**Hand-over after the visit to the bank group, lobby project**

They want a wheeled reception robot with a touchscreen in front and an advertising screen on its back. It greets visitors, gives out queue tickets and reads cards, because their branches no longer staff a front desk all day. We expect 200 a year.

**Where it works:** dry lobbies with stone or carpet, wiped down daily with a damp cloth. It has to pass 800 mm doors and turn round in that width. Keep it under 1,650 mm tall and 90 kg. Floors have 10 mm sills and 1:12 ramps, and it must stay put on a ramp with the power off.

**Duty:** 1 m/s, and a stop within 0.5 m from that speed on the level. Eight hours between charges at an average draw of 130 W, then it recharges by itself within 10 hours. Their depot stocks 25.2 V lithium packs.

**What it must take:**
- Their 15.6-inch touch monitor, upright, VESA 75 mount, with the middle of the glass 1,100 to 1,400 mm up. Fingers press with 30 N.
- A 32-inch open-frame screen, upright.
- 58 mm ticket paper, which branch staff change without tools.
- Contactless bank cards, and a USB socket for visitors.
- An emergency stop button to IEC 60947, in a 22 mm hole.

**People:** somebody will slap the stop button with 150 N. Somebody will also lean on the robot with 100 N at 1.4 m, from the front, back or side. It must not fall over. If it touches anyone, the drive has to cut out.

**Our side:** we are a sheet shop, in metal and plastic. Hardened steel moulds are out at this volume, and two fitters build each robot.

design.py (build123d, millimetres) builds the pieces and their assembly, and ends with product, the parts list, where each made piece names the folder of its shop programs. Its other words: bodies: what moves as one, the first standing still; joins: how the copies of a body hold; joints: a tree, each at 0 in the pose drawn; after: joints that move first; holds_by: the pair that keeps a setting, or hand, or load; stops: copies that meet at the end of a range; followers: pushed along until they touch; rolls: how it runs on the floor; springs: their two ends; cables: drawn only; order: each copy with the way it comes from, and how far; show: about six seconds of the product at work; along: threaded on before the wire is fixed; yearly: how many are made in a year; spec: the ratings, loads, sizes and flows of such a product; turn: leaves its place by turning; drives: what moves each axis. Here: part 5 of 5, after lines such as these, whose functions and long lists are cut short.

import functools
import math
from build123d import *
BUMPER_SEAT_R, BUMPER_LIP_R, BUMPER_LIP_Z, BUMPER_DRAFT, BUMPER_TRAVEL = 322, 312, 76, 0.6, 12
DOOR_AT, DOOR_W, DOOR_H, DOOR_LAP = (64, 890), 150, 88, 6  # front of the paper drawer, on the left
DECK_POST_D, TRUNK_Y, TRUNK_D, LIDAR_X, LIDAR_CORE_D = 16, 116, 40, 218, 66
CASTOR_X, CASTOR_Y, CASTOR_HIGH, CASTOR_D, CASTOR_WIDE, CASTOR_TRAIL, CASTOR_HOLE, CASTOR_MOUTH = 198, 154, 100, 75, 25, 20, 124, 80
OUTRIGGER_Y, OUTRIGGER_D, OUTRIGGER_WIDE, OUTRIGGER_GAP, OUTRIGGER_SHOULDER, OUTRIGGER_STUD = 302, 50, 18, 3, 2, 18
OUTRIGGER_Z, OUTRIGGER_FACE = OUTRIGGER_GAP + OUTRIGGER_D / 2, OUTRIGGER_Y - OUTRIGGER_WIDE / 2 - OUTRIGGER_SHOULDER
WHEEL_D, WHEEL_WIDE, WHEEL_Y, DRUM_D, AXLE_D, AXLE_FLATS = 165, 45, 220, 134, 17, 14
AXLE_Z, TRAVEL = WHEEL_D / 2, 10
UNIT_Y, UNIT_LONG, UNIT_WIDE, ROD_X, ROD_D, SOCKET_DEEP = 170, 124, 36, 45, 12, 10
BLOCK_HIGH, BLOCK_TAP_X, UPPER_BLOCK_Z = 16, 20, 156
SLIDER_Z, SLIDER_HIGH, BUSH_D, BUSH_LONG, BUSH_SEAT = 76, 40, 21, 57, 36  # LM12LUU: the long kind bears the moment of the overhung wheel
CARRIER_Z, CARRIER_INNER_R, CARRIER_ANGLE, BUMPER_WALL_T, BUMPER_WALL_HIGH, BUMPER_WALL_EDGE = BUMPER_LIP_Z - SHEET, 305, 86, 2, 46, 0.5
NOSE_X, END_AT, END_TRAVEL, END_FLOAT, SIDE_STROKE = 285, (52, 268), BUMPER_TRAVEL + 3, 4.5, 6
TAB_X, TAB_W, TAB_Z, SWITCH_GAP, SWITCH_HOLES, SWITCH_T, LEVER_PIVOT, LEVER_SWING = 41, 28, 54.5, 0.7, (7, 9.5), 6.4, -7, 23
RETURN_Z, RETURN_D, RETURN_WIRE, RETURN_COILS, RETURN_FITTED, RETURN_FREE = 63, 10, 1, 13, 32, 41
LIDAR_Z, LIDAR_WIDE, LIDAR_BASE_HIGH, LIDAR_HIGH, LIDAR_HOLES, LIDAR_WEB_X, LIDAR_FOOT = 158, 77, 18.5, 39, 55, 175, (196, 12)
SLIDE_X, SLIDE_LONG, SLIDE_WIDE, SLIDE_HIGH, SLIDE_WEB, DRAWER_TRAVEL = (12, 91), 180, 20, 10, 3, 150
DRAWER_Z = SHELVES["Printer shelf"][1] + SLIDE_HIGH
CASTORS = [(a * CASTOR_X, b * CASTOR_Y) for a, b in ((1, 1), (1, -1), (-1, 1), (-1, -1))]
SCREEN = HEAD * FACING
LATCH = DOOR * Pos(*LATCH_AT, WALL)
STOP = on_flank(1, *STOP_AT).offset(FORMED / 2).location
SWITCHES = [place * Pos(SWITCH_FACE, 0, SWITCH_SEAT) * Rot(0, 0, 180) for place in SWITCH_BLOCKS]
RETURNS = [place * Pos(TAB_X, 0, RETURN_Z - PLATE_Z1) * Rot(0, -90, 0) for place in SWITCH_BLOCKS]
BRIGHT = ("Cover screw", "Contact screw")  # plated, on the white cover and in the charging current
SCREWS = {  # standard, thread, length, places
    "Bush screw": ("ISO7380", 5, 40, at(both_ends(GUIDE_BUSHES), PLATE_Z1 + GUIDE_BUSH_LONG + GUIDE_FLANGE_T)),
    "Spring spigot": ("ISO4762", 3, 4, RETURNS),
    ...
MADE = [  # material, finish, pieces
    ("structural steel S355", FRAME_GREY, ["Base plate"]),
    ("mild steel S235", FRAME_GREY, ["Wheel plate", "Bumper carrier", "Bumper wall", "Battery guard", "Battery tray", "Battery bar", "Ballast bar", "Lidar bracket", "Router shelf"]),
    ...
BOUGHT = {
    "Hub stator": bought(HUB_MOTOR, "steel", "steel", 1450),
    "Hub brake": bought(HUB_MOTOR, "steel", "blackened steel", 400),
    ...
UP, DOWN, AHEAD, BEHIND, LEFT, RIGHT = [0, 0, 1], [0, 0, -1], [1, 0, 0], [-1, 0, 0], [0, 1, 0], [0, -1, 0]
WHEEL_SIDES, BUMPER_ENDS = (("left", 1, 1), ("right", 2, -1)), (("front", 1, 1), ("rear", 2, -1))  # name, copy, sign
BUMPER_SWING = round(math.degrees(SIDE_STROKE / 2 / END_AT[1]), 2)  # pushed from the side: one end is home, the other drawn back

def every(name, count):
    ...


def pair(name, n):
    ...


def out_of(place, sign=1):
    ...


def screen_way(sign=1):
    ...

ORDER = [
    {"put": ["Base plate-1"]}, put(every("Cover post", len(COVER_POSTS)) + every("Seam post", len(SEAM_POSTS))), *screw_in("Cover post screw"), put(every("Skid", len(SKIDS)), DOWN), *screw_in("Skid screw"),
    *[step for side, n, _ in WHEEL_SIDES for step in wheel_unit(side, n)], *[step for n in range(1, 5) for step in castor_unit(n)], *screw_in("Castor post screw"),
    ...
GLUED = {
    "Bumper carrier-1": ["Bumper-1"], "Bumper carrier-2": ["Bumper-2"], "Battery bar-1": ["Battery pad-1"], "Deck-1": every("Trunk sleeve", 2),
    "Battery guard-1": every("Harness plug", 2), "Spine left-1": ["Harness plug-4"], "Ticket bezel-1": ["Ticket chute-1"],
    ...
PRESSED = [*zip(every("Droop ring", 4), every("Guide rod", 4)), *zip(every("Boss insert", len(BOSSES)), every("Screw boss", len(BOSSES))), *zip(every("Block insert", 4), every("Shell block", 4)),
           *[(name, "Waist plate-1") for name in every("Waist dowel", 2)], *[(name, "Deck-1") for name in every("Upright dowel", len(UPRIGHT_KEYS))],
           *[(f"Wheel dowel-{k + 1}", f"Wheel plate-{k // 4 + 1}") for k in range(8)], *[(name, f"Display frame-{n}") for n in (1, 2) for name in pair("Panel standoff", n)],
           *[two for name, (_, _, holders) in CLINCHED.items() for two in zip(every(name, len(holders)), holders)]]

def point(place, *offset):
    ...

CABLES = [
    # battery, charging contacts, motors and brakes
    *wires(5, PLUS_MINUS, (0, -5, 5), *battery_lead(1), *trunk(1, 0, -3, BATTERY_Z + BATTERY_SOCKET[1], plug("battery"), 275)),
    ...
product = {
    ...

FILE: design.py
    "pieces": {**{name: {"folder": name.lower().replace(" ", "_"), "material": material, "finish": finish} for material, finish, names in MADE for name in names},
               **BOUGHT, **{name: {"bought": f"{standard} {'' if standard == 'TAPPING' else 'M'}{d}x{long}", **({"finish": "zinc steel"} if name in BRIGHT else {})} for name, (standard, d, long, _) in SCREWS.items()}},
    "bodies": {
        "frame": ["Base plate-1"],
        **{f"{side} carrier": [f"Wheel carrier-{n}", f"Axle cap-{n}", f"Hub stator-{n}", f"Hub brake-{n}", *pair("Ball bushing", n), *pair("Axle cap screw", n), *pair("Hub bearing inner", n)] for side, n, _ in WHEEL_SIDES},
        **{f"{side} wheel": [f"Hub rotor-{n}", f"Tyre-{n}", *pair("Hub bearing outer", n)] for side, n, _ in WHEEL_SIDES},
        **{f"{end} bumper": [f"Bumper carrier-{n}", f"Bumper wall-{n}", f"Bumper-{n}", *pair("Spring spigot", n)] for end, n, _ in BUMPER_ENDS},
        **{f"castor {part} {n}": [f"Castor {part}-{n}"] for part in ("fork", "wheel") for n in range(1, 5)},
        **{f"{side} outrigger": [f"Outrigger wheel-{n}"] for side, n, _ in WHEEL_SIDES},
        **{f"switch lever {n}": [f"Switch lever-{n}"] for n in range(1, 5)},
        "lidar core": ["Lidar core-1"],
        "drawer": ["Printer tray-1", "Printer-1", "Paper roll-1", "Paper door-1", "Latch body-1", "Latch nut-1", *every("Drawer screw", 4), *every("Printer screw", 4),
                   *[copy for name in ("Slide runner", "Door nut", "Door spacer", "Door screw") for copy in every(name, 2)]],
        "latch": ["Latch knob-1", "Latch cam-1", "Latch screw-1"],
    },
    "joins": [*[[name, base, "glue"] for base, names in GLUED.items() for name in names], *[[*two, "press"] for two in PRESSED],
              *[[f"Bumper wall-{n}", f"Bumper carrier-{n}", "weld"] for n in (1, 2)], ["Main switch-1", "Service panel-1", "snap"], ["Paper roll-1", "Printer-1", "rests"]],
    "joints": [
        *[{"name": f"{side} suspension", "type": "slide", "on": "frame", "moves": f"{side} carrier", "at": [0, s * UNIT_Y, AXLE_Z], "axis": UP, "range": [-TRAVEL, TRAVEL]} for side, _, s in WHEEL_SIDES],
        *[{"name": f"{side} wheel", "type": "hinge", "on": f"{side} carrier", "moves": f"{side} wheel", "at": [0, s * WHEEL_Y, AXLE_Z], "axis": LEFT} for side, _, s in WHEEL_SIDES],
        *[{"name": f"{end} bumper", "type": "turn-slide", "on": "frame", "moves": f"{end} bumper", "at": [s * NOSE_X, 0, CARRIER_Z], "axis": [-s, 0, 0], "about": UP,
           "range": {"slide": [0, BUMPER_TRAVEL], "turn": [-BUMPER_SWING, BUMPER_SWING]}, "after": {f"{end} bumper.slide": SIDE_STROKE / 2}} for end, _, s in BUMPER_ENDS],
        *[{"name": f"castor swivel {k + 1}", "type": "hinge", "on": "frame", "moves": f"castor fork {k + 1}", "at": [x, y, CASTOR_HIGH], "axis": UP} for k, (x, y) in enumerate(CASTORS)],
        *[{"name": f"castor wheel {k + 1}", "type": "hinge", "on": f"castor fork {k + 1}", "moves": f"castor wheel {k + 1}", "at": [x - CASTOR_TRAIL, y, CASTOR_D / 2], "axis": LEFT} for k, (x, y) in enumerate(CASTORS)],
        *[{"name": f"{side} outrigger", "type": "hinge", "on": "frame", "moves": f"{side} outrigger", "at": [0, s * OUTRIGGER_Y, OUTRIGGER_Z], "axis": LEFT} for side, _, s in WHEEL_SIDES],
        *[{"name": f"switch lever {k + 1}", "type": "hinge", "on": "frame", "moves": f"switch lever {k + 1}", "at": point(place, 0.15, LEVER_PIVOT), "axis": UP, "range": [-LEVER_SWING, 0]} for k, place in enumerate(SWITCHES)],
        {"name": "lidar", "type": "hinge", "on": "frame", "moves": "lidar core", "at": [LIDAR_X, 0, LIDAR_Z + LIDAR_BASE_HIGH], "axis": UP},
        {"name": "paper drawer", "type": "slide", "on": "frame", "moves": "drawer", "at": [DOOR_AT[0], 0, DRAWER_Z], "axis": LEFT, "range": [0, DRAWER_TRAVEL], "after": {"paper latch": 90}, "holds_by": ["Latch cam-1", "Torso shell-1"]},
        {"name": "paper latch", "type": "hinge", "on": "drawer", "moves": "latch", "at": point(LATCH), "axis": out_of(LATCH), "range": [0, 90], "holds_by": ["Latch knob-1", "Latch body-1"]},
    ],
    "stops": [
        *[{"joint": f"{side} suspension", "at": to, "between": [f"Wheel carrier-{n}", f"{stop}-{2 * n}"]} for side, n, _ in WHEEL_SIDES for to, stop in ((-TRAVEL, "Droop ring"), (TRAVEL, "Buffer"))],
        *[{"joint": f"{end} bumper.slide", "at": 0, "between": [f"Bumper carrier-{n}", f"Guide bush-{3 * n}"]} for end, n, _ in BUMPER_ENDS],
        *[{"joint": f"{end} bumper.slide", "at": BUMPER_TRAVEL, "between": [f"Bumper wall-{n}", "Base plate-1"]} for end, n, _ in BUMPER_ENDS],
    ],
    "springs": [
        *[{"copy": f"Wheel spring-{2 * n - 1 + k}", "from": [f"{side} carrier", [s * x, s * UNIT_Y, SLIDER_Z + SLIDER_HIGH]], "to": ["frame", [s * x, s * UNIT_Y, UPPER_BLOCK_Z]]}
          for side, n, s in WHEEL_SIDES for k, x in enumerate((ROD_X, -ROD_X))],
        *[{"copy": f"Return spring-{k + 1}", "from": [f"{BUMPER_ENDS[k // 2][0]} bumper", point(place)], "to": ["frame", point(place, 0, 0, RETURN_FITTED)]} for k, place in enumerate(RETURNS)],
    ],
    "followers": [{"joint": f"switch lever {n}", "between": [f"Switch lever-{n}", f"Bumper carrier-{(n + 1) // 2}"], "toward": -1} for n in range(1, 5)],
    "rolls": {"along": AHEAD, "wheels": [*[[f"{side} wheel", f"Tyre-{n}"] for side, n, _ in WHEEL_SIDES], *[[f"castor wheel {n}", f"Castor wheel-{n}"] for n in range(1, 5)]]},
    "drives": [*[{"joint": f"{side} wheel", "by": [f"Hub stator-{n}", f"Hub rotor-{n}"], "rated": 5, "peak": 12, "speed": 834, "brake": True} for side, n, _ in WHEEL_SIDES],
               {"joint": "lidar", "by": ["Lidar base-1", "Lidar core-1"], "rated": 0.004, "peak": 0.012, "speed": 3600}],
    # 25.2 V (21 to 29.4), battery, 30 A fuse: the main switch precharges the converters through 22 ohm; 0.1 to 0.3 s later, whatever their load, relay K1 closes and feeds all that follows.
    # Charging: two rear contacts, 15 A fuse and diode, 8 A; or the socket on the service panel, 7.5 A fuse and diode, 5 A. The charger's plug bridges the socket's third pole to minus.
    # Docked, both computers set their wake-up clocks and shut down; the control board stays on and keeps K4 in.
    # Run latch K4: the start button pulls it in and it holds itself. It drops at once, and stays out until the next start, if the stop button opens,
    # the charger is plugged in, or the control board's heartbeat fails for 33 ms (a hung controller, or a driver that no longer answers).
    # Drive rail, 25 A fuse: the start button precharges the motor driver through 10 ohm, then K4 closes relay K2; 6 A a motor rated, 14 A peak. The driver reads the motors' Hall sensors and encoders.
    # The driver's stop input runs through the stop button's second contact, K4's second contact and a solid-state relay that the control board drives; opened, it brakes at rated torque, 1.4 m/s2.
    # K2's capacitor lets it drop about a second after K4, and cut the drive rail.
    # Relay K3 lifts both brakes, 0.2 A each, only while K2 is in and the control board asks for it: parked, docked or faulted they hold 8 N m, a slope of 6 degrees.
    # The brake release is a key that springs back, fed behind main switch and stop button: it lifts the brakes for pushing while it is held, and the controller sees it and does not drive.
    # 24 V, 5 A stabiliser behind a 7.5 A fuse: rear display 1.7 A, printer 1.5 A, fan 0.06 A. The other two converters share a 10 A fuse.
    # 12 V, 10 A converter: navigation computer 1.8 A (with lidar and both cameras), router 0.3 A, application computer 3.1 A (with touchscreen and amplifier; the amplifier drives the speaker).
    # 5 V, 5 A converter: control board 0.3 A, USB hub 2.5 A (printer data, reader, socket, face camera, microphones, and the light controller with LED strips and ring board).
    # Control board inputs: four bump switches, eight cliff sensors, the beacon receiver, and from the power board the volts at dock, system rail, drive rail (a welded K2), stop loop and brake release,
    # and the charger's plug. Its outputs, each on a wire of its own: heartbeat, brakes, and the driver's stop input, which a bump switch or cliff sensor opens within 5 ms.
    # One RS-485 line joins it to eight sonars and the battery's gauge (charge, current, temperature), a second to the motor driver and the navigation computer.
    # The floor camera and the lidar give the warning for the 0.5 m stop from 1.2 m/s; astern, the lidar and three low sonars do. Cliff sensors and bumpers are the last guard, good for 0.4 and 0.15 m/s:
    # the robot reverses and nears a mapped edge at 0.3 m/s at most, and closes on anything at 0.15.
    "cables": CABLES,
    "order": ORDER,
    "show": [{"light": True, "seconds": 0.4}, {"move": {"lidar": 720}, "seconds": 0.5, "steady": True}, {"move": {"roll": 700, "lidar": 2160}, "seconds": 1.6},
             {"move": {"front bumper.slide": BUMPER_TRAVEL, "left suspension": TRAVEL, "right suspension": TRAVEL, "lidar": 2520}, "seconds": 0.3},
             {"move": {"front bumper.slide": 0, "left suspension": 0, "right suspension": 0, "lidar": 2880, **{f"castor swivel {n}": 180 for n in range(1, 5)}}, "seconds": 0.6},
             {"move": {"roll": 300, "lidar": 3960}, "seconds": 1.2}, {"move": {"paper latch": 90}, "seconds": 0.3}, {"move": {"paper drawer": DRAWER_TRAVEL}, "seconds": 0.7},
             {"move": {"paper drawer": 0}, "seconds": 0.6}, {"move": {"paper latch": 0}, "seconds": 0.3}],
    "spec": {"size": [676, 676, 1489], "grams": 85000,
             "volts": 25.2, "watts": 130, "run_hours": 8,
             "loads": [{"on": "Touchscreen-1", "newtons": 30, "way": screen_way(-1), "at": point(SCREEN)}, {"on": "Stop button-1", "newtons": 150, "way": out_of(STOP, -1), "at": point(STOP, 0, 0, 27)}], "mates": [["Screen bracket-1", "VESA 75"]]},
}
